# Pneumatic two-jaw parallel gripper

## Who needs it
Builders of handling robots and machine loaders pick up parts by their bores. When the air fails, the part drops. They want a catalogue gripper that keeps hold, to bolt on and fit with their own fingers.

## Targets
- Workpiece up to 3.3 kg
- Travel of 10 mm a jaw, both moving together about the centre
- Outward grip of 965 N at 6 bar, both jaws added
- At least 200 N of outward grip with no air
- Opening speed of 200 mm/s a jaw
- Fingers up to 135 mm long
- 2,000 N static load on each jaw, square to its finger face
- Grip position repeats within 0.02 mm
- At most 135 x 55 x 90 mm and 1.2 kg, without fingers and switches

## What it must fit
- **Air:** 4 to 6.5 bar from a 5/2 valve, through two G1/8 ports, or without hoses through two M3 feeds in the mounting face, 48 mm apart and 17.5 mm behind its middle
- **Machine:** four M6 on 66 x 38 mm, two diagonal 10 H7 sleeve seats on that pattern, two 5 H7 pins 66 mm apart
- **Other ways to mount:** M5 screws from the finger side on the same pattern; two M6 screws through the flank, 66 mm apart
- **Fingers:** two M6 in each jaw, 20 mm apart, with 10 H7 seats
- **Position signals:** M8 inductive switches with 1.5 mm range, or 4 mm magnetic ones

## Surroundings
- Dry halls with light dust, no coolant
- 0 to 70 °C

## Volume and cost
- 1,200 a year
- Unit cost of at most €280, assembled and tested

---

## What the grip demands

A 3.3 kg part weighs 32 N. At a finger friction of 0.1, 965 N holds 96 N, three times the weight. The hard cases are 965 N at the open end of travel, closing at 4 bar, and a 135 mm finger that tips its jaw. Heights z below start at the finger faces.

## Turning air into grip

1. **One central piston drives both jaws through a wedge.** Two opposed pistons would need racks and a pinion to keep the jaws centred. That adds backlash, a second bore and more seals. One double-sided wedge hook centres the jaws and drives them both ways.

2. **The wedge gives 0.8 mm of jaw for each millimetre of piston.** The slope is 38.7° and the piston stroke 12.7 mm.
   - With friction of 0.15 at wedge and guide, the jaws get 1/tan(38.7° + 8.5°) - 0.15 = 0.776 of the rod force.
   - A ratio of 1.0 gives only 0.589, which is too little.
   - A ratio of 0.5 needs 7.6 mm more height in the cylinder and again for the wedge head: 96 mm against the 90 allowed.

3. **Springs hold the part when the air fails.** A wedge that locks itself at a friction of 0.15 needs 10/0.15 = 67 mm of stroke, which doesn't fit. Springs above the piston push the jaws open instead, and add to the outward grip.

4. **The piston is oval.** With 6 mm walls, a round bore in 55 mm of width is 43 mm across and gives 871 N at 6 bar.
   - 965 N of grip needs 965/0.776 + 50 N for seals = 1,294 N, so springs would have to add 423 N.
   - At the same spring rate they reach 581 N when closed, and the rod side at 4 bar has only 528 N. The jaws would not close.
   - An oval of 50 x 38 mm with R17 corners has 1,652 mm² and gives 991 N, in a body only 50 mm wide.

5. **Two nested springs of opposite hand give 332 N open and 490 N closed.** Sharing the load keeps corrected shear below 760 MPa. A collar and hub on the piston and a ring groove in the cover centre them. At 4 bar the rod side gives 608 N, which leaves 608 - 490 - 50 = 68 N to finish closing.

## Carrying long fingers in a low body

6. **Each jaw runs on three ribs a side.** The ribs are 3.75 mm high with 14.5° flanks.
   - Half the grip at 135 mm makes 483 x 149 = 72 N m about the guide's middle. Over 45 mm of six ribs with 3.6 mm overlap, the peak is 6 x 72,000/(21.6 x 45²) = 9.9 MPa.
   - Jaws are 16MnCr5, case-hardened, and each is ground to its own housing with 0.005 mm at each flank.

7. **The rod's bearing rises into the piston.** It is 16 mm long with the seal between two lands. Its boss enters the piston's hollow hub by 13.5 mm. Stacked below the piston, it would make the gripper 94.5 mm high. The rod runs directly in the housing, which saves a bush. If one finger grips first, the lower land bears an estimated 23 MPa, still to be tested.

8. **The housing is the cylinder.** A separate liner would add a part and joints. Housing, cover and piston are 7075-T6, hard anodised, for low mass and wear resistance. The piston stands 0.25 mm off the wall, so only its seal touches.

## Air past a moving seal

9. **Neither port can enter the bore directly.** Both lie at z = 40, which the piston seal sweeps. Port A goes up through the seam into the spring room. Port B drops to a cross drilling at z = 29, along the cylinder floor. The M3 feeds join the same ways and are plugged when hoses are used.

10. **The smallest drilling is 2.5 mm.** A jaw speed of 200 mm/s means 250 mm/s at the piston. The exhaust then runs at 0.25 x 1,520/4.91 = 77 m/s.

11. **The cover seats on its tongue alone.** Its ears stand 0.15 mm clear, so the screws draw the seals home. Four M4 screws at 4 N m give about 5 kN each. Pressure and springs ask (1,164 + 490)/4 = 414 N each. 2,000 N on one open jaw alone adds 2,000 x 76.7/66/2 = 1,162 N to each of the two nearer screws.

12. **Switches need no wiring inside.** Magnets in the piston face two C-slots. M8 switches stand in clamp brackets and look at an adjustable steel cam in each jaw. A stop in the left C-slot keeps a magnetic switch's setting.

## Making 1,200 a year

- **Housing, cover, piston:** milled from bar. A casting die would be spread over few pieces, and the guide, bores and ports would need machining anyway. The housing's guide is broached over size by the coat's growth.
- **Jaws, wedge hook:** milled, case-hardened, then ground where they slide. The hook's rod is turned.
- **Springs:** coiled, ends ground flat, blackened.
- **Cover sheet:** laser-cut stainless 304, countersunk.
- **Sensor brackets:** moulded PA6, 2,400 a year from one mould.
- **Cams, retainers, switch stop:** milled. **Spindles, centring sleeves:** turned.
- **Bought:** nitrile seals, magnets, screws, nuts, plugs, label.

## Assembly and service

1. Plug the housing and fit the rod seal.
2. Build each cam set, bond its retainer into the jaw, grease the jaw and slide it into the end it was ground for.
3. Feed the wedge hook in from the finger side. Its chamfered slides catch the jaws and draw them in.
4. Glue the magnets into the piston and fit its seals. Lower it onto the rod's two flats, which clock it, and tighten its M6 screw to 10 N m.
5. Plug the cover's feeds and lay it on its mounting face. Put in seals, sleeves and springs from above.
6. Lower the body onto it, clamp both against the springs, turn them over and fit the cover screws.
7. Fit the sheet, brackets, switch stop and label. Test for leaks and stroke, then set the cams.

For service, vent any trapped air and clamp the cover before loosening it: 332 N of spring lies behind it, and an engraved sign warns of it. Two M5 x 100 screws, threaded up to the head, come with the gripper, with nuts: through the free mounting holes they hold the cover while its own screws come out, then let the springs off over their 27 mm. From the wells that takes 60.5 + 27 + 5 = 92.5 mm of screw. Jaws stay with their housing.

## Check against the brief

The model below has neither the check valve nor the rolling guides named here, nor the loose M5 service screws and their nuts. The valve, the costing and the tested grip figures for each finger length hold up its release.

| Target | Verdict |
|---|---|
| 965 N outward | To be tested with short fingers: (991 + 332 - 50) x 0.776 = 988 N without tipping. Missed with 135 mm fingers, whose tipping adds up to 0.15 x 2 x 72,000/30 = 720 N of guide friction a jaw, with the flank forces 30 mm apart: only 988/(1 + 0.15 x 2 x 149/30) = 397 N is left. By the same sum even 20 mm fingers keep only 988/(1 + 0.15 x 2 x 34/30) = 737 N. The hook's push on the jaw's inner end counters the tipping; how much grip that gives back has to be worked out. The catalogue gives the grip for each finger length, as tested before release. To ask the buyer: must 965 N hold at 135 mm? That would take rolling guides, and the M5 wells leave them only 5.5 mm beside each jaw |
| 200 N without air | To be tested with short fingers: (332 - 50) x 0.776 = 219 N without tipping, but 219/1.34 = 163 N with 20 mm fingers by the sum above. Missed with the longest: 219/2.49 = 88 N. The check valve called for below must keep the gripping air in: from 4 bar that gives (661 + 332 - 50) x 0.776/2.49 = 294 N, for as long as it doesn't leak, which is to be tested |
| 3.3 kg | To be tested with the grip; with 135 mm fingers, 397 N holds 40 N, little more than the weight. Missed without air by plain fingers: at 0.1 friction they hold at most 22 N of the 32 N weight, and the longest 9 N, so the catalogue asks for shaped or high-friction faces. Port A, or the host's plate on the M3 feeds, also needs a check valve piloted from the closing side, to trap the gripping air. Its type, place and leakage, a hand vent for service and the added cost have to be worked out |
| 10 mm a jaw, centred | Met: 12.7 x 0.8 = 10.16 mm, less the hook's play of 0.06/cos 38.7° = 0.08 mm, is 10.08 mm. A piston stroke of 12.5 mm would miss by 0.08 mm, so the rod's boss ends at z = 41.8, which leaves 0.1 mm of stroke for tolerances. The cylinder floor at z = 27.8 keeps 0.5 mm for air under the piston |
| 200 mm/s opening | To be tested |
| 135 mm fingers | Missed for grip, as above; the guide pressure is 9.9 MPa, and wear under it is to be tested |
| 2,000 N a jaw | Met: with the load midway between the finger screws, 2,000/972 + 6 x 2,000 x 6.5/43,740 = 3.8 MPa on the flanks, where 7075-T6 yields at over 400 MPa, and the cover screws stay preloaded: at most 1,162 + 414 = 1,576 N is asked of their 5 kN |
| 0.02 mm repeatability | To be tested |
| Size | Met: 120 x 50 x 81 mm, against 135 x 55 x 90 mm |
| 1.2 kg | Estimated 1.0 to 1.1 kg, to be weighed |
| 4 to 6.5 bar | Closing at 4 bar to be tested; 68 N is a thin margin, and if the jaws stall, the springs need a lower rate |
| Machine, finger, air and switch interfaces | Met in sizes and threads, except from the finger side: M5 screws there pass the M6 threads' 5.1 mm cores, so that way works only with centring sleeves and a host pattern within 0.05 mm. To ask the buyer: do the host plates hold that? M8 switching is to be tested: the cam's nose passes at 0.8 mm but is only 2 mm long, and the 1.5 mm range is rated on an 8 mm target. If the signal fails, the nose must be longer |
| Dry halls, 0 to 70 °C | To be tested. The guide is unsealed; a purge port can blow it clear |
| €280 | Not costed; parts, assembly and testing have to be priced before release, with the check valve. The bushless rod, one-piece cylinder and moulded brackets serve it |

Other trade-offs:

- Inward grip is weak, about (912 - 490 - 50) x 0.776 = 289 N at the closed end.
- The piston meets its stops without cushions. Whether they last at 250 mm/s with heavy fingers is open: an endurance test must show it, or the catalogue must call for exhaust throttles.
- Only their screws locate the brackets.
- The bracket screws sit in narrow counterbores.

design.py (build123d, millimetres) builds the pieces and their assembly, and ends with product, the parts list, where each made piece names the folder of its shop programs. Its other words: bodies: what moves as one, the first standing still; joins: how the copies of a body hold; joints: a tree, each at 0 in the pose drawn; after: joints that move first; holds_by: the pair that keeps a setting, or hand, or load; stops: copies that meet at the end of a range; couples: gears, screws, belts and cables; springs: their two ends; order: each copy with the way it comes from, and how far; show: about six seconds of the product at work; stands: false if it is held, hung or bolted down; mounted: what a wall, door or bench holds; comes_out: pulls right out; part_of: the larger machine; carries: the load of its use; yearly: how many are made in a year; spec: the ratings, loads, sizes and flows of such a product; aside: pushed off its place meanwhile; drives: what moves each axis; tools: tool points with their payload. Part 1 of 2:

FILE: design.py
"""Pneumatic two-jaw parallel gripper, size 100, 10 mm a jaw, with opening springs."""

from math import atan, cos, degrees, hypot, pi, radians, sin, sqrt, tan

from build123d import *


# Edges, holes and threads
EDGE, LEAD, DRILL_POINT = 0.2, 0.3, 140
SEAL_RAMP = 30  # degrees, on the edges that a seal passes
G18 = 9.73  # G1/8 to ISO 228
PITCH = {1.6: 0.35, 2.5: 0.45, 3: 0.5, 4: 0.7, 5: 0.8, 6: 1.0, G18: 0.907}
TAP_DRILL = {1.6: 1.25, 2.5: 2.05, 3: 2.5, 4: 3.3, 5: 4.2, 6: 5.1, G18: 8.8}

# Outside, heights from the finger faces
LENGTH, WIDTH, HEIGHT, BODY_L = 120, 50, 81, 81
BASE_Z, SHOULDER_Z, STEP_Z, SEAM_Z = 1, 30.5, 48.5, 55
STEP_L, TONGUE_L = 54.5, 54.3
BEVEL_X, BEVEL_Y, BASE_BEVEL = 10, 4.5, 4
EAR_GAP = 0.15  # the cover's ears stand clear, so that its screws draw the tongue and the seals home
COVER_H, TONGUE_H = HEIGHT - STEP_Z, SEAM_Z + EAR_GAP - STEP_Z
LABEL_L, LABEL_H, LABEL_T, LABEL_X, LABEL_Z = 44, 11.5, 0.2, -27, 12.5
LABEL_GAP = 0.1

# Mounting
MOUNT_X, MOUNT_Y, MOUNT_THREAD, MOUNT_LEAD = 33, 19, 14, 0.5
MOUNT_PLAIN = COVER_H - TONGUE_H - MOUNT_THREAD
SEAT_D, SEAT_DEPTH, COVER_SEAT_DEPTH = 10, 4, 3  # 10 H7 for centring sleeves
SLEEVE_D, SLEEVE_BORE, SLEEVE_L = SEAT_D - 0.04, 6.2, 6.8  # two sleeves centre the cover on the housing
PIN_D, PIN_DEPTH = 5, 10  # 5 H7 for ISO 2338 pins
WELL_D, WELL_Z, WELL_HOLE_D = 9, 20.5, 5.3  # for DIN 912 M5 x 70 screws from the finger side; the wells end under the cross holes and their sleeve seats
CROSS_Z, CROSS_D, CROSS_BORE_D, CROSS_BORE_DEPTH = 30, 6.6, 11, 28  # for ISO 4762 M6 screws from the port face
COVER_SCREW_Y, COVER_SCREW_L, COVER_HOLE_D, COVER_BORE_D, COVER_BORE_DEPTH = 9, 25, 4.5, 8, 9
END_HOLE_Y, END_HOLE_Z = 16.5, 24

# Tapped holes: size, length of thread, depth drilled
COVER_TAP, END_TAP, BRACKET_TAP, SHEET_TAP = (4, 9.2, 10.4), (3, 5, 6.5), (3, 6.8, 7.8), (2.5, 5.5, 6.8)
PORT_TAP, FEED_TAP, ROD_TAP = (G18, 7.4, 9.2), (3, 5, 19.5), (6, 11.5, 13.5)

# Multi-tooth guide
JAW_L, JAW_W, JAW_H, JAW_STROKE = 49, 18, 22, 10.16  # 10 mm of travel, the hook's play and 0.08 for tolerances
RIB_H, RIB_TIP, RIB_FIRST, RIB_LEAD = 3.75, 1.2, 8.7, 3.5
RIB_MODULE, RIB_FLANK = 1.75, 14.5
RIB_PITCH = pi * RIB_MODULE
RIB_ZS = [RIB_FIRST + k * RIB_PITCH for k in range(3)]
# Each jaw is ground to the gauged slot of its anodised housing, to 0.01 across a rib; the flanks carry and all other faces stand clear
FLANK_PLAY, GUIDE_GAP, GUIDE_LEAD = 0.005, 0.15, 0.4  # as anodised: the slot is cut over by the coat's growth
JAW_X = 0.5 + JAW_STROKE  # inner end of the open jaw
JAW_STEP_L, JAW_STEP_Z = 16.5, 3  # the jaw passes under the cover sheet
FINGER_XS = (23, 43)  # M6 with 10 H7 seats

# Wedge hook
PISTON_STROKE = 12.7
RATIO = JAW_STROKE / PISTON_STROKE
SLOPE = degrees(atan(RATIO))
WEDGE_L, WEDGE_W, WEDGE_H, WEB_W, NECK_W, WEDGE_Z = 38, 14, 10, 6, 7, 2.8
CORE_AT, HOOK_AT, SLIDE_AT = 0.5, 4.5, 9.5  # the three slanted faces, measured square to the slope from the tip's middle
SLIDE_PLAY, WEDGE_GAP = 0.03, 0.25
SLIDE_LEAD, MOUTH_L, MOUTH_Z, MOUTH_R = 0.6, 2.5, 10, 1.5  # the slides' ends are chamfered, and the T-slot's mouth is cut back to a funnel
ROD_BORE, ROD_TOP, ROD_LEAD = 13, 42, 0.5
ROD_D = ROD_BORE - 0.06
PILOT_W, PILOT_R = 11, 2.5  # two flats on the rod's end clock the oval piston
FLATS_W, FLATS_L = PILOT_W - 0.06, 3.3
SUMP_L, SUMP_W, SUMP_R, SUMP_Z = 41, 17, 3.5, 25.8  # the head sinks into the slot's floor when the jaws close

# Cylinder and piston
BORE_L, BORE_W, BORE_R, BORE_LEAD, FLOOR_Z = 50, 38, 17, 0.3, 27.8
BOSS_D, BOSS_Z = 19, 41.8  # the rod bears on a long land on each side of its seal, which takes the side force when one finger grips first
ROD_CORD, ROD_GROOVE_D, ROD_GROOVE_W, ROD_SEAL_Z = 2, 16.4, 2.6, 35
PISTON_H, PISTON_PLAY = 7.5, 0.25  # the rod carries the piston, and only the seal touches the wall
PISTON_Z = STEP_Z - PISTON_STROKE - PISTON_H
RECESS_L, RECESS_W, RECESS_DEPTH = 34, 22, 3
CUP_D, CUP_DEPTH = BOSS_D + 0.6, BOSS_Z - PISTON_Z  # the hollow hub passes over the boss
PILOT_DEPTH = WEDGE_Z + ROD_TOP - PISTON_Z
HUB_D, HUB_TOP, PISTON_HOLE_D, PISTON_SCREW_L = 22.2, 23, 6.4, 16
COLLAR_D, COLLAR_H = 28.8, 2  # the collar centres the outer spring and seats the inner one, which the hub centres
QUAD_CORD, QUAD_GLAND, QUAD_GROOVE_W, QUAD_Z = 2.62, 2.25, 3.2, 4.6  # the ring stops short of the gallery's mouth
CENTRE_RING, CENTRE_SEAT_D, CENTRE_SEAT_DEPTH = (7, 1.5), 10, 1.2
MAGNET_D, MAGNET_H, MAGNET_Y, MAGNET_GAP = 4, 3, -13.8, 0.2

# Spring pack and its room
ROOM_L, ROOM_W, ROOM_R, ROOM_DEPTH = 46, 37.4, 17.5, 26.5
NEST_D, NEST_DEPTH = 36.6, 30  # a ring groove in the roof centres both springs
# Two nested springs of opposite hand, ends closed and ground: 332 N open and 490 N closed, at 515 to 760 MPa of corrected shear
SPRING_Z, INNER_SPRING_Z, NEST_Z = PISTON_Z + PISTON_H, PISTON_Z + PISTON_H + COLLAR_H, STEP_Z + NEST_DEPTH
SPRING = {"outer": 36, "wire": 3.4, "active_coils": 5, "free_length": 69.5, "fitted_length": NEST_Z - SPRING_Z}
INNER_SPRING = {"outer": 28, "wire": 2.6, "active_coils": 6.25, "free_length": 67.5, "fitted_length": NEST_Z - INNER_SPRING_Z}
SHEAR_MODULUS = 81500
SPRING_FORCE = sum(SHEAR_MODULUS * s["wire"] ** 4 / (8 * (s["outer"] - s["wire"]) ** 3 * s["active_coils"]) * (s["free_length"] - s["fitted_length"])
                   for s in (SPRING, INNER_SPRING))  # with the jaws open

# The cover seal is stretched 3% onto its groove's inner wall, and lies on the flat outside the bore's ramp
SEAL_CORD, SEAL_GROOVE_W, SEAL_GROOVE_DEPTH = 1, 1.25, 0.75
SEAL_OUT = BORE_LEAD + SEAL_GROOVE_W / 2

# Air
PORT_X, PORT_Z, PORT_LEAD = 24.5, 40, 0.5
FEED_X, FEED_Y, GALLERY_Z, PURGE_Z = 24, 17.5, 29, 9
RISER_A_Y, RISER_B_Y, RISER_D, RISER_DEPTH = -FEED_Y, -16, 2.8, 17.5  # drillings behind the ports
DROP_D = 4  # from direct feed B down to the gallery, wide enough for a deburring tool to reach the crossing
PASSAGE_X, PASSAGE_Y = 23.5, 18  # the seals lie midway between the cover seal and the tongue's sides
GALLERY_TAP, PURGE_TAP = (5, 7, WIDTH / 2 + PASSAGE_Y + 2.5), (5, 6.5, 8)
RISER_TAP = (3, 4, STEP_Z - GALLERY_Z)
PURGE_D, PURGE_DEPTH = 2.5, 17  # into the jaw slot
PASSAGE_RING, PASSAGE_SEAT_D, PASSAGE_SEAT_DEPTH = (4, 1), 6, 0.75
WINDOW_D, WINDOW_H, WINDOW_Z = 20, 3, 13.5  # from the spring room to riser A and its direct feed
PLUG_SUNK, GALLERY_PLUG_SUNK = 0.2, 0.6  # thread sealant seals and locks the plugs
LOBE_OUT, LOBE_IN, LOBE_R = 2.8, 2.05, 0.55  # hexalobular socket 10 to ISO 10664
BAR, MOST_BAR = 6, 6.5
PISTON_AREA = BORE_L * BORE_W - (4 - pi) * BORE_R**2

# C-slots for 4 mm magnetic switches, and the stop in the left one
SLOT_X, SLOT_D, SLOT_DEPTH, SLOT_NECK, SLOT_END_Z, NECK_DEPTH = 3, 4.2, 4.1, 3.2, 14, 3
SLOT_Y, SLOT_L = SLOT_DEPTH - SLOT_D / 2 - WIDTH / 2, STEP_Z - SLOT_END_Z - 0.5
STOP_D, STOP_L, STOP_FRONT, STOP_Z = 4, 6, 1.6, 24.5
STOP_SCREW_D, STOP_SCREW_L = 1.6, 4  # the screw bears on the slot's back and presses the stop against its lips
STOP_LIFT = (sqrt(SLOT_D**2 - SLOT_NECK**2) - sqrt(STOP_D**2 - SLOT_NECK**2)) / 2

SENSOR_X, SENSOR_D, SENSOR_HOLE_D, SCALLOP_D = 45.5, 7.9, 8.8, 12.5  # the bore's waist has the mean size of an M8 x 1 thread, class 6g
SENSOR_WINDOW_D, SENSOR_GAP = 6.6, 0.8  # a switch is pushed home onto the ledge round this window, which sets its gap to the cam's nose
BRACKET_T, BRACKET_W, BRACKET_H, BRACKET_Z, BRACKET_R, BRACKET_SLIT = 11.5, 20, 16, 39, 0.8, 1
BRACKET_SCREW_Y, BRACKET_SCREW_Z, BRACKET_SCREW_L = 6.4, 3.5, 14
BRACKET_HOLE_D, BRACKET_BORE_D, BRACKET_BORE_DEPTH, DRAFT = 3.2, 6, 3.3, 0.6
BRACKET_HOLES = [(BRACKET_SCREW_Y, BRACKET_SCREW_Z), (BRACKET_SCREW_Y, -BRACKET_SCREW_Z), (-BRACKET_SCREW_Y, 0)]
SCALLOP_Z = BRACKET_Z + BRACKET_H / 2

# Switch cams: with the clamp screw run out, the spindle sets the cam; run in, that screw bears on the retainer and jams cam and spindle
POCKET_W, POCKET_Z = 12, 15
RETAINER_X, RETAINER_T, RETAINER_W, RETAINER_H, RETAINER_GAP = 21.5, 3.8, 14.8, 6.8, 0.1
CAM_L, CAM_W, CAM_H, NOSE_L, NOSE_TOP = 8, 11.8, 5.6, 2, 6.9
SENSOR_STOP_Z = POCKET_Z + NOSE_TOP + SENSOR_GAP
SPINDLE_Y, SPINDLE_Z, SPINDLE_L, SPINDLE_NECK_D, SPINDLE_NECK_L = 2.6, 3, 26, 2.3, 2.1
SPINDLE_HEAD_D, SPINDLE_HEAD_H, SPINDLE_SEAT_D, SPINDLE_GAP = 4, 1.5, 4.5, 0.2
SOCKET_AF, SOCKET_DEPTH, SOCKET_DRILLED = 1.5, 2, 2.6
SOCKET_PILOT, CAM_SCREW_L = SOCKET_AF - 0.05, 20
RETAINER_FRONT, SPINDLE_X = RETAINER_X + RETAINER_T / 2, RETAINER_X - RETAINER_T / 2 + SPINDLE_HEAD_H + SPINDLE_GAP
NOSES = [SENSOR_X - JAW_X, SENSOR_X - JAW_X + JAW_STROKE]  # the right cam signals open, the left one closed

# Cover sheet over the wedge
SHEET_L, SHEET_W, SHEET_T, SHEET_R, SHEET_GAP = 32, 40, 1.5, 4, 0.3
SHEET_SCREW_X, SHEET_SCREW_Y, SHEET_SCREW_L, SHEET_HOLE_D, SHEET_SINK_D = 11, 15.5, 6, 3.6, 5.6

# Engraved warning of the loaded spring
LINE_W, LINE_DEPTH = 0.3, 0.15
SIGN_SIDE, SIGN_BASE, SIGN_R = 16.4, -4.8, 0.8
SIGN_CORNERS = [(-SIGN_SIDE / 2, SIGN_BASE), (SIGN_SIDE / 2, SIGN_BASE), (0, SIGN_BASE + SIGN_SIDE * sin(pi / 3))]  # centres of the frame's round corners
SIGN_STROKES = [
    *[[(-4.2, y), (4.2, y), (4.2, y + 0.7), (-4.2, y + 0.7), (-4.2, y)] for y in (-4.4, 0.9)],
    [(2 * (-1) ** k, 0.4 - 0.45 * k) for k in range(9)],
    *[[(x, -3), (x, 0.2)] for x in (-4, 4)],
    *[[(x - 0.6, y + back), (x, y), (x + 0.6, y + back)] for x in (-4, 4) for y, back in ((-3, 0.8), (0.2, -0.8))],
    [(0, 3.1), (0, 3.4)],
    [(0, 4.5), (0, 8)],
]

SIDES = (1, -1)
MOUNTS = [(i * MOUNT_X, j * MOUNT_Y) for i, j in ((1, 1), (-1, 1), (-1, -1), (1, -1))]
SEATS = MOUNTS[::2]
PINS = [(i * MOUNT_X, 0) for i in SIDES]
COVER_SCREWS = [(i * MOUNT_X, i * j * COVER_SCREW_Y) for i in SIDES for j in SIDES]
SHEET_SCREWS = [(i * SHEET_SCREW_X, i * j * SHEET_SCREW_Y) for i in SIDES for j in SIDES]
SLOTS = [(i * SLOT_X, SLOT_Y) for i in SIDES]
SENSORS = [(i * SENSOR_X, 0) for i in SIDES]
FEED_A, FEED_B, RISER_A, RISER_B = (-FEED_X, FEED_Y), (FEED_X, FEED_Y), (-FEED_X, RISER_A_Y), (FEED_X, RISER_B_Y)
PASSAGES = [RISER_A, FEED_B]  # air crosses the seam here
DROP_B = (PASSAGE_X, PASSAGE_Y)
PASSAGE_SEATS = [(-PASSAGE_X, -PASSAGE_Y), DROP_B]

ON = (Align.CENTER, Align.CENTER, Align.MIN)
UNDER = (Align.CENTER, Align.CENTER, Align.MAX)


def from_above(points, z):
    return Locations(*[Pos(x, y, z) for x, y in points])


def from_below(points, z):
    return Locations(*[Pos(x, y, z) * Rot(180, 0, 0) for x, y in points])


def on_flank(points, side=-1):
    """Places (x, z) on the port face, or with side 1 on the rear face."""
    return Locations(*[Pos(x, side * WIDTH / 2, z) * Rot(-90 * side, 0, 0) for x, z in points])


def on_ends(points, x):
    """Places (y, z) on the two faces at x and -x."""
    return Locations(*[Pos(i * x, y, z) * Rot(0, 90 * i, 0) for i in SIDES for y, z in points])


def bore(d, depth, lead=0):
    """A flat-bottomed hole at each current location, with a 45 degree lead-in."""
    Cylinder(d / 2, depth, align=UNDER, mode=Mode.SUBTRACT)
    if lead:
        Cone(d / 2, d / 2 + lead, lead, align=UNDER, mode=Mode.SUBTRACT)


def ramp_length(lead):
    return lead / tan(radians(SEAL_RAMP))


def point_length(d):
    return d / 2 / tan(radians(DRILL_POINT / 2))


def drill(d, depth, lead=0):
    """A hole that ends in the drill's point."""
    bore(d, depth, lead)
    add(Solid.make_cone(d / 2, 0, point_length(d), Plane((0, 0, -depth), z_dir=(0, 0, -1))), mode=Mode.SUBTRACT)


def tap(size, length, depth, lead=LEAD):
    drill(TAP_DRILL[size], depth)
    bore(size, length, lead)


def oval(grow=0):
    """Length, width and corner radius of an outline parallel to the cylinder bore."""
    return BORE_L + 2 * grow, BORE_W + 2 * grow, BORE_R + grow


def plan_outline():
    """The guide section from above, counter-clockwise."""
    x, y = LENGTH / 2, WIDTH / 2
    right = [(x - BEVEL_X, -y), (x, BEVEL_Y - y), (x, y - BEVEL_Y), (x - BEVEL_X, y)]
    return right + [(-u, -v) for u, v in right]


def guide_outline(play=0, gap=0):
    """The jaw's section (y, z), counter-clockwise; with play at the flanks and a gap elsewhere, the housing's slot."""
    root, tip = JAW_W / 2 + gap, JAW_W / 2 + RIB_H + gap
    at_tip = RIB_TIP / 2 - gap * tan(radians(RIB_FLANK)) + play / cos(radians(RIB_FLANK))
    at_root = at_tip + RIB_H * tan(radians(RIB_FLANK))
    ribs = [p for z in RIB_ZS for p in ((root, z - at_root), (tip, z - at_tip), (tip, z + at_tip), (root, z + at_root))]
    half = [(root, 0), *ribs, (root, JAW_H + gap)]
    return half + [(-y, z) for y, z in reversed(half)]


def slope_plane(tip, side=1):
    """A section through the wedge hook's slide: z runs along the slope, x square to it and outward."""
    s, c = sin(radians(SLOPE)), cos(radians(SLOPE))
    return Plane(tip, x_dir=(side * c, 0, -s), z_dir=(side * s, 0, c))


def window_centre(hole, distance=WINDOW_D / 2):
    """The middle of the round window that reaches from the spring room's corner to the axis of an air drilling."""
    x, y = hole
    dx, dy = x + ROOM_L / 2 - ROOM_R, y - (ROOM_W / 2 - ROOM_R) * (1 if y > 0 else -1)
    back = distance / hypot(dx, dy)
    return x - back * dx, y - back * dy


def slot_necks(bottom, top):
    """The necks that open both C-slots to the port face, with their chamfered lips."""
    with BuildPart() as necks:
        for width, depth, taper in ((SLOT_NECK, NECK_DEPTH, 0), (SLOT_NECK + 2 * EDGE, EDGE, 45)):
            with BuildSketch(Plane((0, -WIDTH / 2, (bottom + top) / 2), x_dir=(0, 0, 1), z_dir=(0, 1, 0))):
                with Locations(*[(0, x) for x, _ in SLOTS]):
                    SlotCenterToCenter(top - bottom, width)
            extrude(amount=depth, taper=taper)
    return necks.part


def make_housing():
    necks = slot_necks(SLOT_END_Z, SEAM_Z)
    with BuildPart() as housing:
        with BuildSketch(Plane.XY.offset(BASE_Z)):
            Polygon(*plan_outline(), align=None)
        extrude(amount=SHOULDER_Z - BASE_Z)
        with Locations((0, 0, SHOULDER_Z)):
            Box(BODY_L, WIDTH, SEAM_Z - SHOULDER_Z, align=ON)
        with Locations((0, 0, STEP_Z)):
            Box(STEP_L, WIDTH, TONGUE_H, align=ON, mode=Mode.SUBTRACT)
        hollow = [e for e in housing.edges().filter_by(Axis.Y) if e.center().Z < SEAM_Z - 1 and abs(e.center().X) < SENSOR_X]
        blunt = [e for e in housing.edges().filter_by(Axis.Z) if e.center().Z < SHOULDER_Z]
        chamfer([e for e in housing.edges() if e not in hollow + blunt], EDGE)
        with BuildSketch(Plane.YZ):
            with Locations(*[(i * WIDTH / 2, BASE_Z) for i in SIDES]):
                RegularPolygon(BASE_BEVEL, 4)
            Polygon(*guide_outline(FLANK_PLAY, GUIDE_GAP), align=None)
        extrude(amount=LENGTH, both=True, mode=Mode.SUBTRACT)
        ends = housing.edges().filter_by(Plane.YZ).group_by(Axis.X)
        chamfer([e for e in ends[0] + ends[-1] if abs(e.center().Y) < JAW_W / 2 + RIB_H + 1 and e.center().Z < JAW_H + 1], GUIDE_LEAD)

        # Finger side
        with BuildSketch(Plane.XY.offset(JAW_H)):
            RectangleRounded(SUMP_L, SUMP_W, SUMP_R)
        extrude(amount=SUMP_Z - JAW_H, mode=Mode.SUBTRACT)
        with BuildSketch(Plane.XY.offset(BASE_Z)):
            RectangleRounded(SHEET_L + 2 * SHEET_GAP, SHEET_W + 2 * SHEET_GAP, SHEET_R)
        extrude(amount=SHEET_T, mode=Mode.SUBTRACT)
        with from_below(SHEET_SCREWS, BASE_Z + SHEET_T):
            tap(*SHEET_TAP)
        with from_below(MOUNTS, BASE_Z):
            bore(WELL_D, WELL_Z - BASE_Z, EDGE)
            bore(WELL_HOLE_D, SEAM_Z)

        # Oval cylinder with the rod's boss and seal groove
        with BuildSketch(Plane.XY.offset(FLOOR_Z)):
            RectangleRounded(*oval())
        extrude(amount=STEP_Z - FLOOR_Z, mode=Mode.SUBTRACT)
        step = housing.faces().filter_by(Plane.XY).filter_by_position(Axis.Z, STEP_Z - 1, STEP_Z + 1)[0]
        chamfer(step.inner_wires()[0].edges(), BORE_LEAD, ramp_length(BORE_LEAD), reference=step)
        with Locations((0, 0, FLOOR_Z)):
            Cylinder(BOSS_D / 2, BOSS_Z - FLOOR_Z, align=ON)
        with from_below([(0, 0)], SUMP_Z):
            bore(ROD_BORE, BOSS_Z - SUMP_Z, ROD_LEAD)
        chamfer(housing.faces().filter_by(Plane.XY).filter_by_position(Axis.Z, BOSS_Z - EDGE, BOSS_Z + EDGE).edges(), LEAD)
        with Locations((0, 0, ROD_SEAL_Z)):
            Cylinder(ROD_GROOVE_D / 2, ROD_GROOVE_W, mode=Mode.SUBTRACT)

        # Under the cover
        with from_above(SEATS, SEAM_Z):
            bore(SEAT_D, SEAT_DEPTH, LEAD)
        with from_above(COVER_SCREWS, SEAM_Z):
            tap(*COVER_TAP)
        with from_above([RISER_A], STEP_Z):
            drill(RISER_D, STEP_Z - PORT_Z)
        with from_above([DROP_B], STEP_Z):
            drill(DROP_D, STEP_Z - GALLERY_Z)
        with from_above([RISER_B], STEP_Z):
            tap(*RISER_TAP)

        # Port face: A on the left opens, B on the right closes by way of the gallery along the cylinder's floor
        with on_flank([(i * PORT_X, PORT_Z) for i in SIDES]):
            tap(*PORT_TAP, lead=PORT_LEAD)
        with on_flank([(FEED_X, GALLERY_Z)]):
            tap(*GALLERY_TAP, lead=EDGE)
        with on_flank([(0, PURGE_Z)]):
            tap(*PURGE_TAP, lead=EDGE)
            bore(PURGE_D, PURGE_DEPTH)
        with on_flank([(i * MOUNT_X, CROSS_Z) for i in SIDES]):
            bore(CROSS_BORE_D, CROSS_BORE_DEPTH, EDGE)
            bore(CROSS_D, WIDTH)
        with on_flank([(i * MOUNT_X, CROSS_Z) for i in SIDES], side=1):
            bore(SEAT_D, SEAT_DEPTH, LEAD)
        with from_above(SLOTS, STEP_Z):
            drill(SLOT_D, SLOT_L)
        add(necks, mode=Mode.SUBTRACT)
        with BuildSketch(Plane.XZ.offset(WIDTH / 2)):
            with Locations((LABEL_X, LABEL_Z)):
                SlotOverall(LABEL_L + 2 * LABEL_GAP, LABEL_H + 2 * LABEL_GAP)
        extrude(amount=-LABEL_T, mode=Mode.SUBTRACT)

        # Ends: the switches' holes and scallops, threads for brackets and dust cover
        with from_above(SENSORS, SHOULDER_Z):
            bore(SENSOR_HOLE_D, SHOULDER_Z - SENSOR_STOP_Z)
            bore(SENSOR_WINDOW_D, SHOULDER_Z - JAW_H)
        with from_above(SENSORS, SEAM_Z):
            bore(SCALLOP_D, SEAM_Z - SCALLOP_Z)
        with on_ends([(y, BRACKET_Z + z) for y, z in BRACKET_HOLES], BODY_L / 2):
            tap(*BRACKET_TAP)
        with on_ends([(i * END_HOLE_Y, END_HOLE_Z) for i in SIDES], LENGTH / 2):
            tap(*END_TAP)
    return housing.part


def sign_frame():
    """The V-groove round the engraved warning."""
    with BuildSketch() as triangle:
        Polygon(*SIGN_CORNERS, align=None)
        offset(amount=SIGN_R)
    path = triangle.wire()
    with BuildPart() as groove:
        with BuildSketch(Plane(path @ 0, x_dir=(0, 0, 1), z_dir=path % 0)):
            RegularPolygon(LINE_DEPTH, 4)
        sweep(path=path)
    return groove.part


def make_spring_cover():
    """Origin in the middle of the tongue's face."""
    necks, frame = slot_necks(-SLOT_NECK, COVER_H + SLOT_NECK), sign_frame()
    with BuildPart() as cover:
        Box(TONGUE_L, WIDTH, TONGUE_H, align=ON)
        with Locations((0, 0, TONGUE_H)):
            Box(BODY_L, WIDTH, COVER_H - TONGUE_H, align=ON)
        hollow = cover.edges().filter_by(Axis.Y).group_by(Axis.Z)[1].sort_by(Axis.X)[1:3]
        chamfer([e for e in cover.edges() if e not in hollow], EDGE)
        with from_above(SENSORS, COVER_H):
            bore(SCALLOP_D, COVER_H, LEAD)
        with from_above(SLOTS, COVER_H):
            bore(SLOT_D, COVER_H, LEAD)
        add(necks, mode=Mode.SUBTRACT)

        # Mounting face
        with from_above(MOUNTS, COVER_H):
            tap(6, MOUNT_THREAD, COVER_H, MOUNT_LEAD)
        with from_above(SEATS, COVER_H):
            bore(SEAT_D, SEAT_DEPTH, LEAD)
        with from_above(COVER_SCREWS, COVER_H):
            bore(COVER_BORE_D, COVER_BORE_DEPTH, LEAD)
            bore(COVER_HOLE_D, COVER_H)
        with from_above(PINS, COVER_H):
            drill(PIN_D - 0.2, PIN_DEPTH + 1)
            bore(PIN_D, PIN_DEPTH, LEAD)
        with from_above([FEED_A, FEED_B], COVER_H):
            tap(*FEED_TAP, lead=EDGE)
        with BuildSketch(Plane.XY.offset(COVER_H)):
            for stroke in SIGN_STROKES:
                for a, b in zip(stroke, stroke[1:]):
                    SlotCenterPoint((Vector(a) + Vector(b)) / 2, b, LINE_W)
        extrude(amount=-LINE_DEPTH, mode=Mode.SUBTRACT)
        with Locations((0, 0, COVER_H)):
            add(frame, mode=Mode.SUBTRACT)

        # Spring room and nest, seal grooves, air ways, sleeve seats, and clearance for M5 screws (ISO 273) up to the M6 threads
        with BuildSketch():
            RectangleRounded(ROOM_L, ROOM_W, ROOM_R)
        extrude(amount=ROOM_DEPTH, mode=Mode.SUBTRACT)
        chamfer(cover.faces().sort_by(Axis.Z)[0].inner_wires()[0].edges(), EDGE)
        with BuildSketch(Plane.XY.offset(ROOM_DEPTH)):
            Circle(NEST_D / 2)
            Circle(HUB_D / 2, mode=Mode.SUBTRACT)
        extrude(amount=NEST_DEPTH - ROOM_DEPTH, mode=Mode.SUBTRACT)
        chamfer(cover.edges(Select.LAST).filter_by(GeomType.CIRCLE).group_by(Axis.Z)[0], LEAD)
        with BuildSketch():
            RectangleRounded(*oval(SEAL_OUT + SEAL_GROOVE_W / 2))
            RectangleRounded(*oval(SEAL_OUT - SEAL_GROOVE_W / 2), mode=Mode.SUBTRACT)
        extrude(amount=SEAL_GROOVE_DEPTH, mode=Mode.SUBTRACT)
        with from_below(PASSAGE_SEATS, 0):
            bore(PASSAGE_SEAT_D, PASSAGE_SEAT_DEPTH)
        with from_below(PASSAGES, 0):
            drill(RISER_D, RISER_DEPTH)
        with from_below([window_centre(RISER_A), window_centre(FEED_A)], WINDOW_Z):
            bore(WINDOW_D, WINDOW_H)
        with from_below(SEATS, TONGUE_H):
            bore(SEAT_D, COVER_SEAT_DEPTH, LEAD)
        with from_below(MOUNTS, TONGUE_H):
            bore(WELL_HOLE_D, MOUNT_PLAIN)
    return cover.part


def make_base_jaw():
    """Origin on the finger face's plane, under the inner end."""
    with BuildPart() as jaw:
        with BuildSketch(Plane.YZ):
            Polygon(*guide_outline(), align=None)
        extrude(amount=JAW_L)
        Box(2 * JAW_STEP_L, JAW_W, JAW_STEP_Z, align=ON, mode=Mode.SUBTRACT)
        with BuildSketch():
            with Locations(*[(0, i * (JAW_W / 2 + RIB_H)) for i in SIDES]):
                RegularPolygon(RIB_LEAD, 4)  # the ribs' bevelled ends lead into the guide
        extrude(amount=JAW_H, mode=Mode.SUBTRACT)

        # Slanted T-slot for the wedge hook
        with BuildSketch(slope_plane((-JAW_X, 0, WEDGE_Z))):
            with Locations((CORE_AT + WEDGE_GAP, 0)):
                Rectangle(JAW_H, WEDGE_W + 2 * WEDGE_GAP, align=(Align.MAX, Align.CENTER))
            Rectangle(2 * HOOK_AT, NECK_W)
            with Locations(((HOOK_AT + SLIDE_AT) / 2, 0)):
                Rectangle(SLIDE_AT - HOOK_AT + 2 * SLIDE_PLAY, WEDGE_W + 2 * WEDGE_GAP)
        extrude(amount=JAW_L, both=True, mode=Mode.SUBTRACT)
        with BuildSketch():
            RectangleRounded(2 * MOUTH_L, WEDGE_W + 2 * WEDGE_GAP, MOUTH_R)
        extrude(amount=MOUTH_Z, mode=Mode.SUBTRACT)

        # Cam pocket with the retainer's seat, and the fingers' threads
        with BuildSketch(Plane.XY.offset(POCKET_Z)):
            with Locations((RETAINER_X, 0)):
                Rectangle(JAW_L, POCKET_W, align=(Align.MIN, Align.CENTER))
                SlotOverall(RETAINER_W + 2 * RETAINER_GAP, RETAINER_T + 2 * RETAINER_GAP, rotation=90)
        extrude(amount=JAW_H, mode=Mode.SUBTRACT)
        with from_below([(x, 0) for x in FINGER_XS], 0):
            bore(SEAT_D, SEAT_DEPTH, LEAD)
            bore(6, POCKET_Z)
    return jaw.part


def wedge_outline(stock=0):
    """The head from the side (x, z), counter-clockwise."""
    foot = (SLIDE_AT + stock) / cos(radians(SLOPE))
    right = [(foot, 0), (WEDGE_L / 2, (WEDGE_L / 2 - foot) / RATIO), (WEDGE_L / 2, WEDGE_H)]
    return right + [(-x, z) for x, z in reversed(right)]


def slide_end():
    """The end of the right slide that enters the jaw first (x, z), counter-clockwise."""
    return [*wedge_outline()[1:3], (HOOK_AT / cos(radians(SLOPE)) + RATIO * WEDGE_H, WEDGE_H)]


def make_wedge_hook():
    """Origin in the middle of the head's tip."""
    with BuildPart() as wedge:
        with BuildSketch(Plane.XZ):
            Polygon(*wedge_outline(), align=None)
        extrude(amount=WEDGE_W / 2, both=True)
        for side in SIDES:
            with BuildSketch(slope_plane((0, 0, 0), side)):
                with Locations(*[((CORE_AT + HOOK_AT) / 2, j * WEDGE_W / 2) for j in SIDES]):
                    Rectangle(HOOK_AT - CORE_AT, WEDGE_W - WEB_W)
            extrude(amount=WEDGE_L, both=True, mode=Mode.SUBTRACT)
        cheeks = wedge.edges().filter_by(Plane.XZ).group_by(Axis.Y)
        chamfer([e for e in cheeks[0] + cheeks[-1] if abs(e.center().X) > slide_end()[-1][0] and e.center().Z > slide_end()[0][1]], SLIDE_LEAD)
        with Locations((0, 0, WEDGE_H)):
            Cylinder(ROD_D / 2, ROD_TOP - WEDGE_H, align=ON)
        end = wedge.faces().sort_by(Axis.Z)[-1]
        chamfer(end.edges(), ROD_LEAD, ramp_length(ROD_LEAD), reference=end)

        # The flats begin and end in ramps for the rod seal
        y, z, rise = FLATS_W / 2, ROD_TOP - FLATS_L, (WEDGE_W - FLATS_W) / 2
        with BuildSketch(Plane.YZ):
            Polygon((y + rise, z - ramp_length(rise)), (y + rise, ROD_TOP), (y - LEAD, ROD_TOP), (y, ROD_TOP - ramp_length(LEAD)), (y, z), align=None)
            mirror(about=Plane.YZ)
        extrude(amount=ROD_D, both=True, mode=Mode.SUBTRACT)
        with from_above([(0, 0)], ROD_TOP):
            tap(*ROD_TAP)
    return wedge.part


def make_piston():
    """Origin in the middle of the rod side."""
    with BuildPart() as piston:
        with BuildSketch():
            RectangleRounded(*oval(-PISTON_PLAY))
        extrude(amount=PISTON_H)
        chamfer(piston.edges().filter_by(Plane.XY), LEAD)
        with BuildSketch(Plane.XY.offset(QUAD_Z)):
            RectangleRounded(*oval())
            RectangleRounded(*oval(-QUAD_GLAND), mode=Mode.SUBTRACT)
        extrude(amount=QUAD_GROOVE_W / 2, both=True, mode=Mode.SUBTRACT)
        with Locations((0, 0, PISTON_H)):
            Cylinder(COLLAR_D / 2, COLLAR_H, align=ON)
            chamfer(piston.edges().sort_by(Axis.Z)[-1], LEAD)
            Cylinder(HUB_D / 2, HUB_TOP - PISTON_H, align=ON)
        chamfer(piston.edges().sort_by(Axis.Z)[-1], ROD_LEAD)
        with BuildSketch():
            SlotOverall(RECESS_L, RECESS_W)
        extrude(amount=RECESS_DEPTH, mode=Mode.SUBTRACT)
        with from_below([(0, 0)], RECESS_DEPTH):
            bore(CUP_D, CUP_DEPTH - RECESS_DEPTH, ROD_LEAD)
            bore(PISTON_HOLE_D, HUB_TOP)
        with BuildSketch(Plane.XY.offset(CUP_DEPTH)):
            RectangleRounded(ROD_BORE, PILOT_W, PILOT_R)
        extrude(amount=PILOT_DEPTH - CUP_DEPTH, mode=Mode.SUBTRACT)
        chamfer(piston.edges(Select.LAST).group_by(Axis.Z)[0], LEAD)
        with from_below([(0, 0)], PILOT_DEPTH):
            bore(CENTRE_SEAT_D, CENTRE_SEAT_DEPTH)
        with from_below([(x, MAGNET_Y) for x, _ in SLOTS], 0):
            bore(MAGNET_D + MAGNET_GAP, MAGNET_H + MAGNET_GAP)
    return piston.part


def coil(sizes):
    with BuildPart() as spring:
        Cylinder(sizes["outer"] / 2, sizes["fitted_length"], align=ON)
        Cylinder(sizes["outer"] / 2 - sizes["wire"], sizes["fitted_length"], align=ON, mode=Mode.SUBTRACT)
    return spring.part


def make_spring():
    return coil(SPRING)


def make_inner_spring():
    return coil(INNER_SPRING)


def make_cover_sheet():
    """The outer face is at z = 0."""
    with BuildPart() as sheet:
        with BuildSketch():
            RectangleRounded(SHEET_L, SHEET_W, SHEET_R)
        extrude(amount=SHEET_T)
        with from_below(SHEET_SCREWS, 0):
            bore(SHEET_HOLE_D, SHEET_T, (SHEET_SINK_D - SHEET_HOLE_D) / 2)
    return sheet.part


def bracket_keyhole(side):
    """The upper or lower half of the switch's bore and of the slit that lets it close."""
    flare = BRACKET_H / 2 * tan(radians(DRAFT))
    with BuildPart() as keyhole:
        for z, grow in ((0, 0), (side * BRACKET_H / 2, flare)):
            with BuildSketch(Plane.XY.offset(z)), Locations((SENSOR_X - BODY_L / 2, 0)):
                Rectangle(BRACKET_SLIT + 2 * grow, BRACKET_W / 2, align=(Align.CENTER, Align.MAX))
        loft(ruled=True)
        with Locations(Plane((SENSOR_X - BODY_L / 2, 0, 0), x_dir=(0, -1, 0), z_dir=(0, 0, side))):
            Cone(SENSOR_D / 2, SENSOR_D / 2 + flare, BRACKET_H / 2, align=ON)
    return keyhole.part


def make_sensor_bracket():
    """Origin in the middle of the face that lies on the housing."""
    keyholes = [bracket_keyhole(side) for side in SIDES]
    with BuildPart() as bracket:
        with BuildSketch(Plane.YZ):
            Rectangle(BRACKET_W, BRACKET_H)
        extrude(amount=BRACKET_T, taper=DRAFT)
        fillet(bracket.edges().filter_by_position(Axis.X, 1, BRACKET_T + 1), BRACKET_R)
        add(keyholes, mode=Mode.SUBTRACT)
        with Locations(Plane.YZ.offset(BRACKET_T)), Locations(*BRACKET_HOLES):
            for d, depth in ((BRACKET_BORE_D, BRACKET_BORE_DEPTH), (BRACKET_HOLE_D, BRACKET_T)):
                Cone(d / 2, d / 2 + depth * tan(radians(DRAFT)), depth, align=UNDER, mode=Mode.SUBTRACT)
    return bracket.part


def make_switch_cam():
    """Origin under the middle of the nose."""
    with BuildPart() as cam:
        Box(NOSE_L, CAM_W, NOSE_TOP, align=ON)
        with Locations(((NOSE_L - CAM_L) / 2, 0, 0)):
            Box(CAM_L, CAM_W, CAM_H, align=ON)
        with Locations(Plane.YZ.offset(NOSE_L / 2)), Locations(*[(i * SPINDLE_Y, SPINDLE_Z) for i in SIDES]):
            bore(3, CAM_L, LEAD)
    return cam.part


def make_cam_spindle():
    """Origin under the head; the M3 shank runs up z and has the key's socket in its tip."""
    with BuildPart() as spindle:
        Cylinder(SPINDLE_HEAD_D / 2, SPINDLE_HEAD_H, align=UNDER)
        Cylinder(SPINDLE_NECK_D / 2, SPINDLE_NECK_L, align=ON)
        with Locations((0, 0, SPINDLE_NECK_L)):
            Cylinder(3 / 2, SPINDLE_L - SPINDLE_NECK_L, align=ON)
        chamfer(spindle.edges().sort_by(Axis.Z)[-1], LEAD)
        with from_above([(0, 0)], SPINDLE_L):
            drill(SOCKET_PILOT, SOCKET_DRILLED)
        with BuildSketch(Plane.XY.offset(SPINDLE_L)):
            RegularPolygon(SOCKET_AF / 2, 6, major_radius=False)
        extrude(amount=-SOCKET_DEPTH, mode=Mode.SUBTRACT)
    return spindle.part


def make_spindle_retainer():
    with BuildPart() as retainer:
        with BuildSketch():
            SlotOverall(RETAINER_W, RETAINER_T, rotation=90)
        extrude(amount=RETAINER_H)
        chamfer(retainer.edges().group_by(Axis.Z)[0], LEAD)
        with Locations(Pos(-RETAINER_T / 2, SPINDLE_Y, SPINDLE_Z) * Rot(0, -90, 0)):
            bore(SPINDLE_SEAT_D, SPINDLE_HEAD_H + SPINDLE_GAP)
            bore(3 + SPINDLE_GAP, 2 * RETAINER_T)
    return retainer.part


def make_switch_stop():
    with BuildPart() as stop:
        with BuildSketch():
            Circle(STOP_D / 2)
            with Locations((0, -STOP_FRONT)):
                Rectangle(STOP_D, STOP_D, align=(Align.CENTER, Align.MAX), mode=Mode.SUBTRACT)
        extrude(amount=STOP_L / 2, both=True)
        Cylinder(STOP_SCREW_D / 2, 2 * STOP_D, rotation=(90, 0, 0), mode=Mode.SUBTRACT)
    return stop.part


def make_centring_sleeve():
    with BuildPart() as sleeve:
        Cylinder(SLEEVE_D / 2, SLEEVE_L, align=ON)
        chamfer(sleeve.edges().filter_by(GeomType.CIRCLE), LEAD)
        Cylinder(SLEEVE_BORE / 2, SLEEVE_L, align=ON, mode=Mode.SUBTRACT)
    return sleeve.part


# Bought parts


def make_label():
    with BuildPart() as label:
        with BuildSketch():
            SlotOverall(LABEL_L, LABEL_H)
        extrude(amount=LABEL_T)
    return label.part


def oval_ring(section, grow):
    """A seal of that section (drawn about the origin), laid parallel to the bore."""
    with BuildSketch() as track:
        RectangleRounded(*oval(grow))
    path = track.wire()
    with BuildPart() as ring:
        with BuildSketch(Plane(path @ 0, x_dir=(0, 0, 1), z_dir=path % 0)):
            add(section)
        sweep(path=path)
    return ring.part


def make_piston_seal():
    with BuildSketch() as lobes:
        Rectangle(0.8 * QUAD_CORD, 0.8 * QUAD_CORD)
        with GridLocations(0.6 * QUAD_CORD, 0.6 * QUAD_CORD, 2, 2):
            Circle(0.2 * QUAD_CORD)
    return oval_ring(lobes.sketch, QUAD_CORD / 2 - QUAD_GLAND)


def make_cover_seal():
    with BuildSketch() as cord:
        Circle(SEAL_CORD / 2)
    return oval_ring(cord.sketch, SEAL_OUT)


def make_o_ring(inside, cord):
    with BuildPart() as ring:
        Torus((inside + cord) / 2, cord / 2)
    return ring.part


def make_magnet():
    with BuildPart() as magnet:
        Cylinder(MAGNET_D / 2, MAGNET_H, align=ON)
        chamfer(magnet.edges().filter_by(GeomType.CIRCLE), EDGE)
    return magnet.part


def make_cap_screw(d, length):
    """ISO 4762."""
    head, key = {3: (5.5, 2.5), 4: (7, 3), 6: (10, 5)}[d]
    with BuildPart() as screw:
        Cylinder(head / 2, d, align=ON)
        Cylinder(d / 2, length, align=UNDER)
        rims = screw.edges().filter_by(GeomType.CIRCLE).sort_by(Axis.Z)
        chamfer([rims[0], rims[-1]], 0.1 * d)
        with BuildSketch(Plane.XY.offset(d)):
            RegularPolygon(key / 2, 6, major_radius=False)
        extrude(amount=-0.55 * d, mode=Mode.SUBTRACT)
    return screw.part


def make_sheet_screw():
    """ISO 10642, M2.5."""
    d, key = 2.5, 1.5
    with BuildPart() as screw:
        Cylinder(d / 2, SHEET_SCREW_L, align=UNDER)
        chamfer(screw.edges().sort_by(Axis.Z)[0], 0.1 * d)
        Cone(d / 2, SHEET_SINK_D / 2, (SHEET_SINK_D - d) / 2, align=UNDER)
        with BuildSketch():
            RegularPolygon(key / 2, 6, major_radius=False)
        extrude(amount=-0.44 * d, mode=Mode.SUBTRACT)
    return screw.part


def make_set_screw(d, length):
    """ISO 4026."""
    key = {1.6: 0.7, 3: 1.5, 5: 2.5}[d]
    with BuildPart() as screw:
        Cylinder(d / 2, length, align=UNDER)
        chamfer(screw.edges().sort_by(Axis.Z)[0], 0.12 * d)
        with BuildSketch():
            RegularPolygon(key / 2, 6, major_radius=False)
        extrude(amount=-max(0.4 * d, 1.2), mode=Mode.SUBTRACT)
    return screw.part


def make_gallery_plug():
    """M5 x 5, with a hexalobular socket."""
    d = length = 5
    with BuildPart() as plug:
        Cylinder(d / 2, length, align=UNDER)
        chamfer(plug.edges().sort_by(Axis.Z)[0], 0.12 * d)
        with BuildSketch():
            Circle(LOBE_OUT / 2)
            with PolarLocations(LOBE_IN / 2 + LOBE_R, 6):
                Circle(LOBE_R, mode=Mode.SUBTRACT)
        extrude(amount=-0.4 * d, mode=Mode.SUBTRACT)
    return plug.part

if __name__ == "__main__":
    jaw, bracket, cam, spindle, retainer = make_base_jaw(), make_sensor_bracket(), make_switch_cam(), make_cam_spindle(), make_spindle_retainer()
    sleeve, magnet, passage_ring = make_centring_sleeve(), make_magnet(), make_o_ring(*PASSAGE_RING)
    cover_screw, bracket_screw, sheet_screw = make_cap_screw(4, COVER_SCREW_L), make_cap_screw(3, BRACKET_SCREW_L), make_sheet_screw()
    cam_screw, feed_plug = make_set_screw(3, CAM_SCREW_L), make_set_screw(3, 3)

    along_x, to_front = Rot(0, 90, 0), Rot(90, 0, 0)
    jaws = [Rot(0, 0, turn) * Pos(JAW_X, 0, 0) for turn in (0, 180)]
    brackets = [Pos(0, 0, BRACKET_Z) * Rot(0, turn, 0) * Pos(BODY_L / 2, 0, 0) for turn in (0, 180)]
    spindle_at = Pos(SPINDLE_X, SPINDLE_Y, POCKET_Z + SPINDLE_Z) * along_x
    cam_screw_at = Pos(RETAINER_FRONT + CAM_SCREW_L, -SPINDLE_Y, POCKET_Z + SPINDLE_Z) * along_x

    assembly = Compound(children=[
        Location() * make_housing(),  # Housing-1
        Pos(0, 0, STEP_Z) * make_spring_cover(),  # Spring cover-1
        *[place * jaw for place in jaws],  # Base jaw
        Pos(0, 0, WEDGE_Z) * make_wedge_hook(),  # Wedge hook-1
        Pos(0, 0, PISTON_Z) * make_piston(),  # Piston-1
        Pos(0, 0, SPRING_Z) * make_spring(),  # Spring-1
        Pos(0, 0, INNER_SPRING_Z) * make_inner_spring(),  # Inner spring-1
        Pos(0, 0, BASE_Z) * make_cover_sheet(),  # Cover sheet-1
        *[place * bracket for place in brackets],  # Sensor bracket
        *[place * Pos(x, 0, POCKET_Z) * cam for place, x in zip(jaws, NOSES)],  # Switch cam
        *[place * spindle_at * spindle for place in jaws],  # Cam spindle
        *[place * Pos(RETAINER_X, 0, POCKET_Z) * retainer for place in jaws],  # Spindle retainer
        Pos(-SLOT_X, SLOT_Y - STOP_LIFT, STOP_Z) * make_switch_stop(),  # Switch stop-1
        *[Pos(x, y, SEAM_Z - SEAT_DEPTH) * sleeve for x, y in SEATS],  # Centring sleeve
        Pos(LABEL_X, LABEL_T - WIDTH / 2, LABEL_Z) * to_front * make_label(),  # Label-1
        Pos(0, 0, PISTON_Z + QUAD_Z) * make_piston_seal(),  # Piston seal-1
        Pos(0, 0, ROD_SEAL_Z) * make_o_ring(ROD_BORE, ROD_CORD),  # Rod seal-1
        Pos(0, 0, PISTON_Z + PILOT_DEPTH + CENTRE_SEAT_DEPTH / 2) * make_o_ring(*CENTRE_RING),  # Centre seal-1
        Pos(0, 0, STEP_Z + SEAL_GROOVE_DEPTH / 2) * make_cover_seal(),  # Cover seal-1
        *[Pos(x, y, STEP_Z + PASSAGE_SEAT_DEPTH / 2) * passage_ring for x, y in PASSAGE_SEATS],  # Passage seal
        *[Pos(x, MAGNET_Y, PISTON_Z + MAGNET_GAP) * magnet for x, _ in SLOTS],  # Magnet
        Pos(0, 0, PISTON_Z + HUB_TOP) * make_cap_screw(6, PISTON_SCREW_L),  # Piston screw-1
        *[Pos(x, y, HEIGHT - COVER_BORE_DEPTH) * cover_screw for x, y in COVER_SCREWS],  # Cover screw
        *[Pos(x, y, BASE_Z) * Rot(180, 0, 0) * sheet_screw for x, y in SHEET_SCREWS],  # Sheet screw
        *[place * Pos(BRACKET_T - BRACKET_BORE_DEPTH, y, z) * along_x * bracket_screw for place in brackets for y, z in BRACKET_HOLES],  # Bracket screw
        *[place * cam_screw_at * cam_screw for place in jaws],  # Cam clamp screw
        Pos(-SLOT_X, -WIDTH / 2, STOP_Z) * to_front * make_set_screw(STOP_SCREW_D, STOP_SCREW_L),  # Stop screw-1
        *[Pos(x, y, HEIGHT - PLUG_SUNK) * feed_plug for x, y in (FEED_A, FEED_B)],  # Feed plug
        Pos(*RISER_B, STEP_Z - PLUG_SUNK) * feed_plug,  # Feed plug-3
        Pos(FEED_X, GALLERY_PLUG_SUNK - WIDTH / 2, GALLERY_Z) * to_front * make_gallery_plug(),  # Gallery plug-1
        Pos(0, PLUG_SUNK - WIDTH / 2, PURGE_Z) * to_front * make_set_screw(5, 5),  # Port plug-1
    ])


def copies(name, count):
    return [f"{name}-{k + 1}" for k in range(count)]


def cam_joints(hand, k, side):
    """The setting of one cam, by a 1.5 mm key through the jaw's open end: from the retainer until it runs off its spindle."""
    back, out, z = NOSES[k - 1] + NOSE_L / 2 - CAM_L, [side, 0, 0], POCKET_Z + SPINDLE_Z
    x, travel = side * (JAW_X + back), [RETAINER_FRONT - back, SPINDLE_X + SPINDLE_L - back]
    run_out = round((back + CAM_L - RETAINER_FRONT) * 360 / PITCH[3])
    free, locked = {f"{hand} clamp screw": run_out}, [f"Cam clamp screw-{k}", f"Spindle retainer-{k}"]
    return [
        {"name": f"{hand} spindle", "type": "hinge", "on": f"{hand} jaw", "moves": f"{hand} spindle", "at": [side * (JAW_X + SPINDLE_X), side * SPINDLE_Y, z], "axis": out,
         "range": sorted(round(-mm * 360 / PITCH[3]) for mm in travel), "after": free, "holds_by": [f"Cam spindle-{k}", f"Spindle retainer-{k}"]},
        {"name": f"{hand} cam", "type": "slide", "on": f"{hand} jaw", "moves": f"{hand} cam", "at": [x, 0, z], "axis": out, "range": travel, "comes_out": True, "after": free, "holds_by": locked},
        {"name": f"{hand} clamp screw", "type": "screw", "on": f"{hand} cam", "moves": f"{hand} clamp screw", "at": [x, -side * SPINDLE_Y, z], "axis": out,
         "pitch": PITCH[3], "range": [0, run_out], "comes_out": True},
    ]


def cam_steps(k, side):
    """The cam set of one jaw is built aside and its retainer bonded in; then the greased jaw slides into the end of the guide that it was ground for."""
    return [
        {"group": f"jaw {k}", "steps": [
            {"put": [f"Base jaw-{k}"]},
            {"group": f"cam set {k}", "steps": [
                {"put": [f"Spindle retainer-{k}"]},
                {"put": [f"Cam spindle-{k}"], "from": [-side, 0, 0], "travel": 35},
                {"put": [f"Switch cam-{k}"], "from": [side, 0, 0], "travel": 30},  # screwed on
                {"put": [f"Cam clamp screw-{k}"], "from": [side, 0, 0], "travel": 30}]},
            {"put": [f"@cam set {k}"], "from": [0, 0, 1], "travel": 15}]},
        {"put": [f"@jaw {k}"], "from": [side, 0, 0], "travel": 60},
    ]


ANODISED, UP, DOWN, FRONT = "#7d7862 anodised aluminium", [0, 0, 1], [0, 0, -1], [0, -1, 0]
JAW_SET = ("Base jaw", "Spindle retainer", "Cam spindle", "Switch cam", "Cam clamp screw")
HANDS = (("right", 1, 1), ("left", 2, -1))
PORT_Y = 2 - WIDTH / 2

product = {
    "name": "Pneumatic two-jaw parallel gripper with opening spring",
    "yearly": 1200,
    "pieces": {
        "Housing": {"folder": "housing", "material": "aluminium 7075-T6", "finish": ANODISED},
        "Spring cover": {"folder": "spring_cover", "material": "aluminium 7075-T6", "finish": ANODISED},
        "Base jaw": {"folder": "base_jaw", "material": "case-hardening steel 16MnCr5", "finish": "blackened steel"},
        "Wedge hook": {"folder": "wedge_hook", "material": "case-hardening steel 16MnCr5", "finish": "steel"},
        "Piston": {"folder": "piston", "material": "aluminium 7075-T6", "finish": ANODISED},
        "Spring": {"folder": "spring", "material": "spring steel", "finish": "blackened steel"},
        "Inner spring": {"folder": "inner_spring", "material": "spring steel", "finish": "blackened steel"},
        "Cover sheet": {"folder": "cover_sheet", "material": "stainless steel 304", "finish": "stainless steel"},
        "Sensor bracket": {"folder": "sensor_bracket", "material": "PA6", "finish": "black plastic"},
        "Switch cam": {"folder": "switch_cam", "material": "free-cutting steel 11SMnPb30", "finish": "zinc steel",
                       "threads": [{"male": False, "d": 3, "pitch": PITCH[3], "from": [NOSE_L / 2, i * SPINDLE_Y, SPINDLE_Z], "to": [NOSE_L / 2 - CAM_L, i * SPINDLE_Y, SPINDLE_Z]} for i in SIDES]},
        "Cam spindle": {"folder": "cam_spindle", "material": "alloy steel 42CrMo4", "finish": "zinc steel",
                        "threads": [{"male": True, "d": 3, "pitch": PITCH[3], "from": [0, 0, SPINDLE_L], "to": [0, 0, SPINDLE_NECK_L]}]},
        "Spindle retainer": {"folder": "spindle_retainer", "material": "alloy steel 42CrMo4", "finish": "blackened steel"},
        "Switch stop": {"folder": "switch_stop", "material": "aluminium 7075-T6", "finish": "#2a2a2c anodised aluminium"},
        "Centring sleeve": {"folder": "centring_sleeve", "material": "steel C45", "finish": "steel"},
        "Label": {"bought": "self-adhesive type label 44 x 11.5", "material": "PET", "finish": "#2b3a66 plastic", "grams": 0.1},
        "Piston seal": {"bought": "quad ring seal 40.94 x 2.62 NBR 70", "material": "rubber NBR", "finish": "black rubber", "grams": 0.9},
        "Rod seal": {"bought": "ORING 13x2", "material": "rubber NBR"},
        "Centre seal": {"bought": "ORING 7x1.5", "material": "rubber NBR"},
        "Cover seal": {"bought": "O-ring seal 46 x 1 NBR 70, laid oval", "material": "rubber NBR", "finish": "black rubber", "grams": 0.15},
        "Passage seal": {"bought": "ORING 4x1", "material": "rubber NBR"},
        "Magnet": {"bought": "MAGNET 4x3"},
        "Piston screw": {"bought": f"ISO4762 M6x{PISTON_SCREW_L}"},
        "Cover screw": {"bought": f"ISO4762 M4x{COVER_SCREW_L}"},
        "Sheet screw": {"bought": f"ISO10642 M2.5x{SHEET_SCREW_L}"},
        "Bracket screw": {"bought": f"ISO4762 M3x{BRACKET_SCREW_L}", "finish": "zinc steel"},
        "Cam clamp screw": {"bought": f"ISO4026 M3x{CAM_SCREW_L}"},
        "Stop screw": {"bought": f"ISO4026 M{STOP_SCREW_D}x{STOP_SCREW_L}"},
        "Feed plug": {"bought": "ISO4026 M3x3", "finish": "zinc steel"},
        "Port plug": {"bought": "ISO4026 M5x5", "finish": "zinc steel"},
        "Gallery plug": {"bought": "hexalobular socket set screw M5 x 5", "material": "steel", "finish": "zinc steel", "grams": 0.7,
                         "threads": [{"male": True, "d": 5, "pitch": PITCH[5], "from": [0, 0, 0], "to": [0, 0, -5]}]},
    },
    "bodies": {
        "housing": ["Housing-1"],
        "piston": ["Piston-1", "Wedge hook-1", "Piston screw-1", "Piston seal-1", "Centre seal-1", *copies("Magnet", 2)],
        **{f"{hand} jaw": [f"Base jaw-{k}", f"Spindle retainer-{k}"] for hand, k, _ in HANDS},
        **{f"{hand} {body}": [f"{name}-{k}"] for hand, k, _ in HANDS for body, name in (("spindle", "Cam spindle"), ("cam", "Switch cam"), ("clamp screw", "Cam clamp screw"))},
        "switch stop": ["Switch stop-1"],
        "stop screw": ["Stop screw-1"],
    },
    "joins": [
        ["Label-1", "Housing-1", "glue"],
        *[[name, "Piston-1", "glue"] for name in copies("Magnet", 2)],
        *[[f"Spindle retainer-{k}", f"Base jaw-{k}", "glue"] for k in (1, 2)],
    ],
    "joints": [
        {"name": "piston", "type": "slide", "on": "housing", "moves": "piston", "at": [0, 0, ROD_SEAL_Z], "axis": UP, "range": [0, PISTON_STROKE]},
        {"name": "right jaw", "type": "slide", "on": "housing", "moves": "right jaw", "at": [JAW_X + JAW_L / 2, 0, RIB_ZS[1]], "axis": [-1, 0, 0], "range": [0, JAW_STROKE]},
        {"name": "left jaw", "type": "slide", "on": "housing", "moves": "left jaw", "at": [-JAW_X - JAW_L / 2, 0, RIB_ZS[1]], "axis": [1, 0, 0], "range": [0, JAW_STROKE]},
        *[joint for hand in HANDS for joint in cam_joints(*hand)],
        {"name": "switch stop", "type": "slide", "on": "housing", "moves": "switch stop", "at": [-SLOT_X, SLOT_Y, STOP_Z], "axis": UP,
         "range": [z + STOP_L / 2 - STOP_Z for z in (STEP_Z - SLOT_L, HEIGHT)], "comes_out": True, "after": {"stop screw": 360}, "holds_by": ["Stop screw-1", "Housing-1"]},
        {"name": "stop screw", "type": "screw", "on": "switch stop", "moves": "stop screw", "at": [-SLOT_X, SLOT_Y, STOP_Z], "axis": FRONT,
         "pitch": PITCH[STOP_SCREW_D], "range": [0, round(STOP_SCREW_L * 360 / PITCH[STOP_SCREW_D])], "comes_out": True},
    ],
    "couples": [
        {"follows": "right jaw", "drive": "piston", "ratio": RATIO, "between": ["Base jaw-1", "Wedge hook-1"]},
        {"follows": "left jaw", "drive": "piston", "ratio": RATIO, "between": ["Base jaw-2", "Wedge hook-1"]},
        *[{"follows": f"{hand} cam", "drive": f"{hand} spindle", "ratio": -PITCH[3] / 360, "between": [f"Switch cam-{k}", f"Cam spindle-{k}"]} for hand, k, _ in HANDS],
    ],
    "stops": [
        {"joint": "piston", "at": 0, "between": ["Piston-1", "Housing-1"]},
        {"joint": "piston", "at": PISTON_STROKE, "between": ["Piston-1", "Spring cover-1"]},
    ],
    "springs": [{"copy": name, "from": ["housing", [0, 0, NEST_Z]], "to": ["piston", [0, 0, z]]} for name, z in (("Spring-1", SPRING_Z), ("Inner spring-1", INNER_SPRING_Z))],
    # Supply: air at 4 to 6.5 bar from the machine's 5/2 valve. There is no electric rail, board or cable; switches are accessories.
    # The housing is the cylinder. Rated, peak and speed are those of opening by air; the springs add 332 to 490 N.
    "drives": [{"joint": "piston", "by": ["Housing-1", "Piston-1"], "rated": round(PISTON_AREA * BAR / 10), "peak": round(PISTON_AREA * MOST_BAR / 10), "speed": 250}],
    "tools": [{"on": "Base jaw-1", "at": [JAW_X + sum(FINGER_XS) / 2, 0, 0], "payload_kg": 3.3}],  # the user's fingers share the load between both jaws
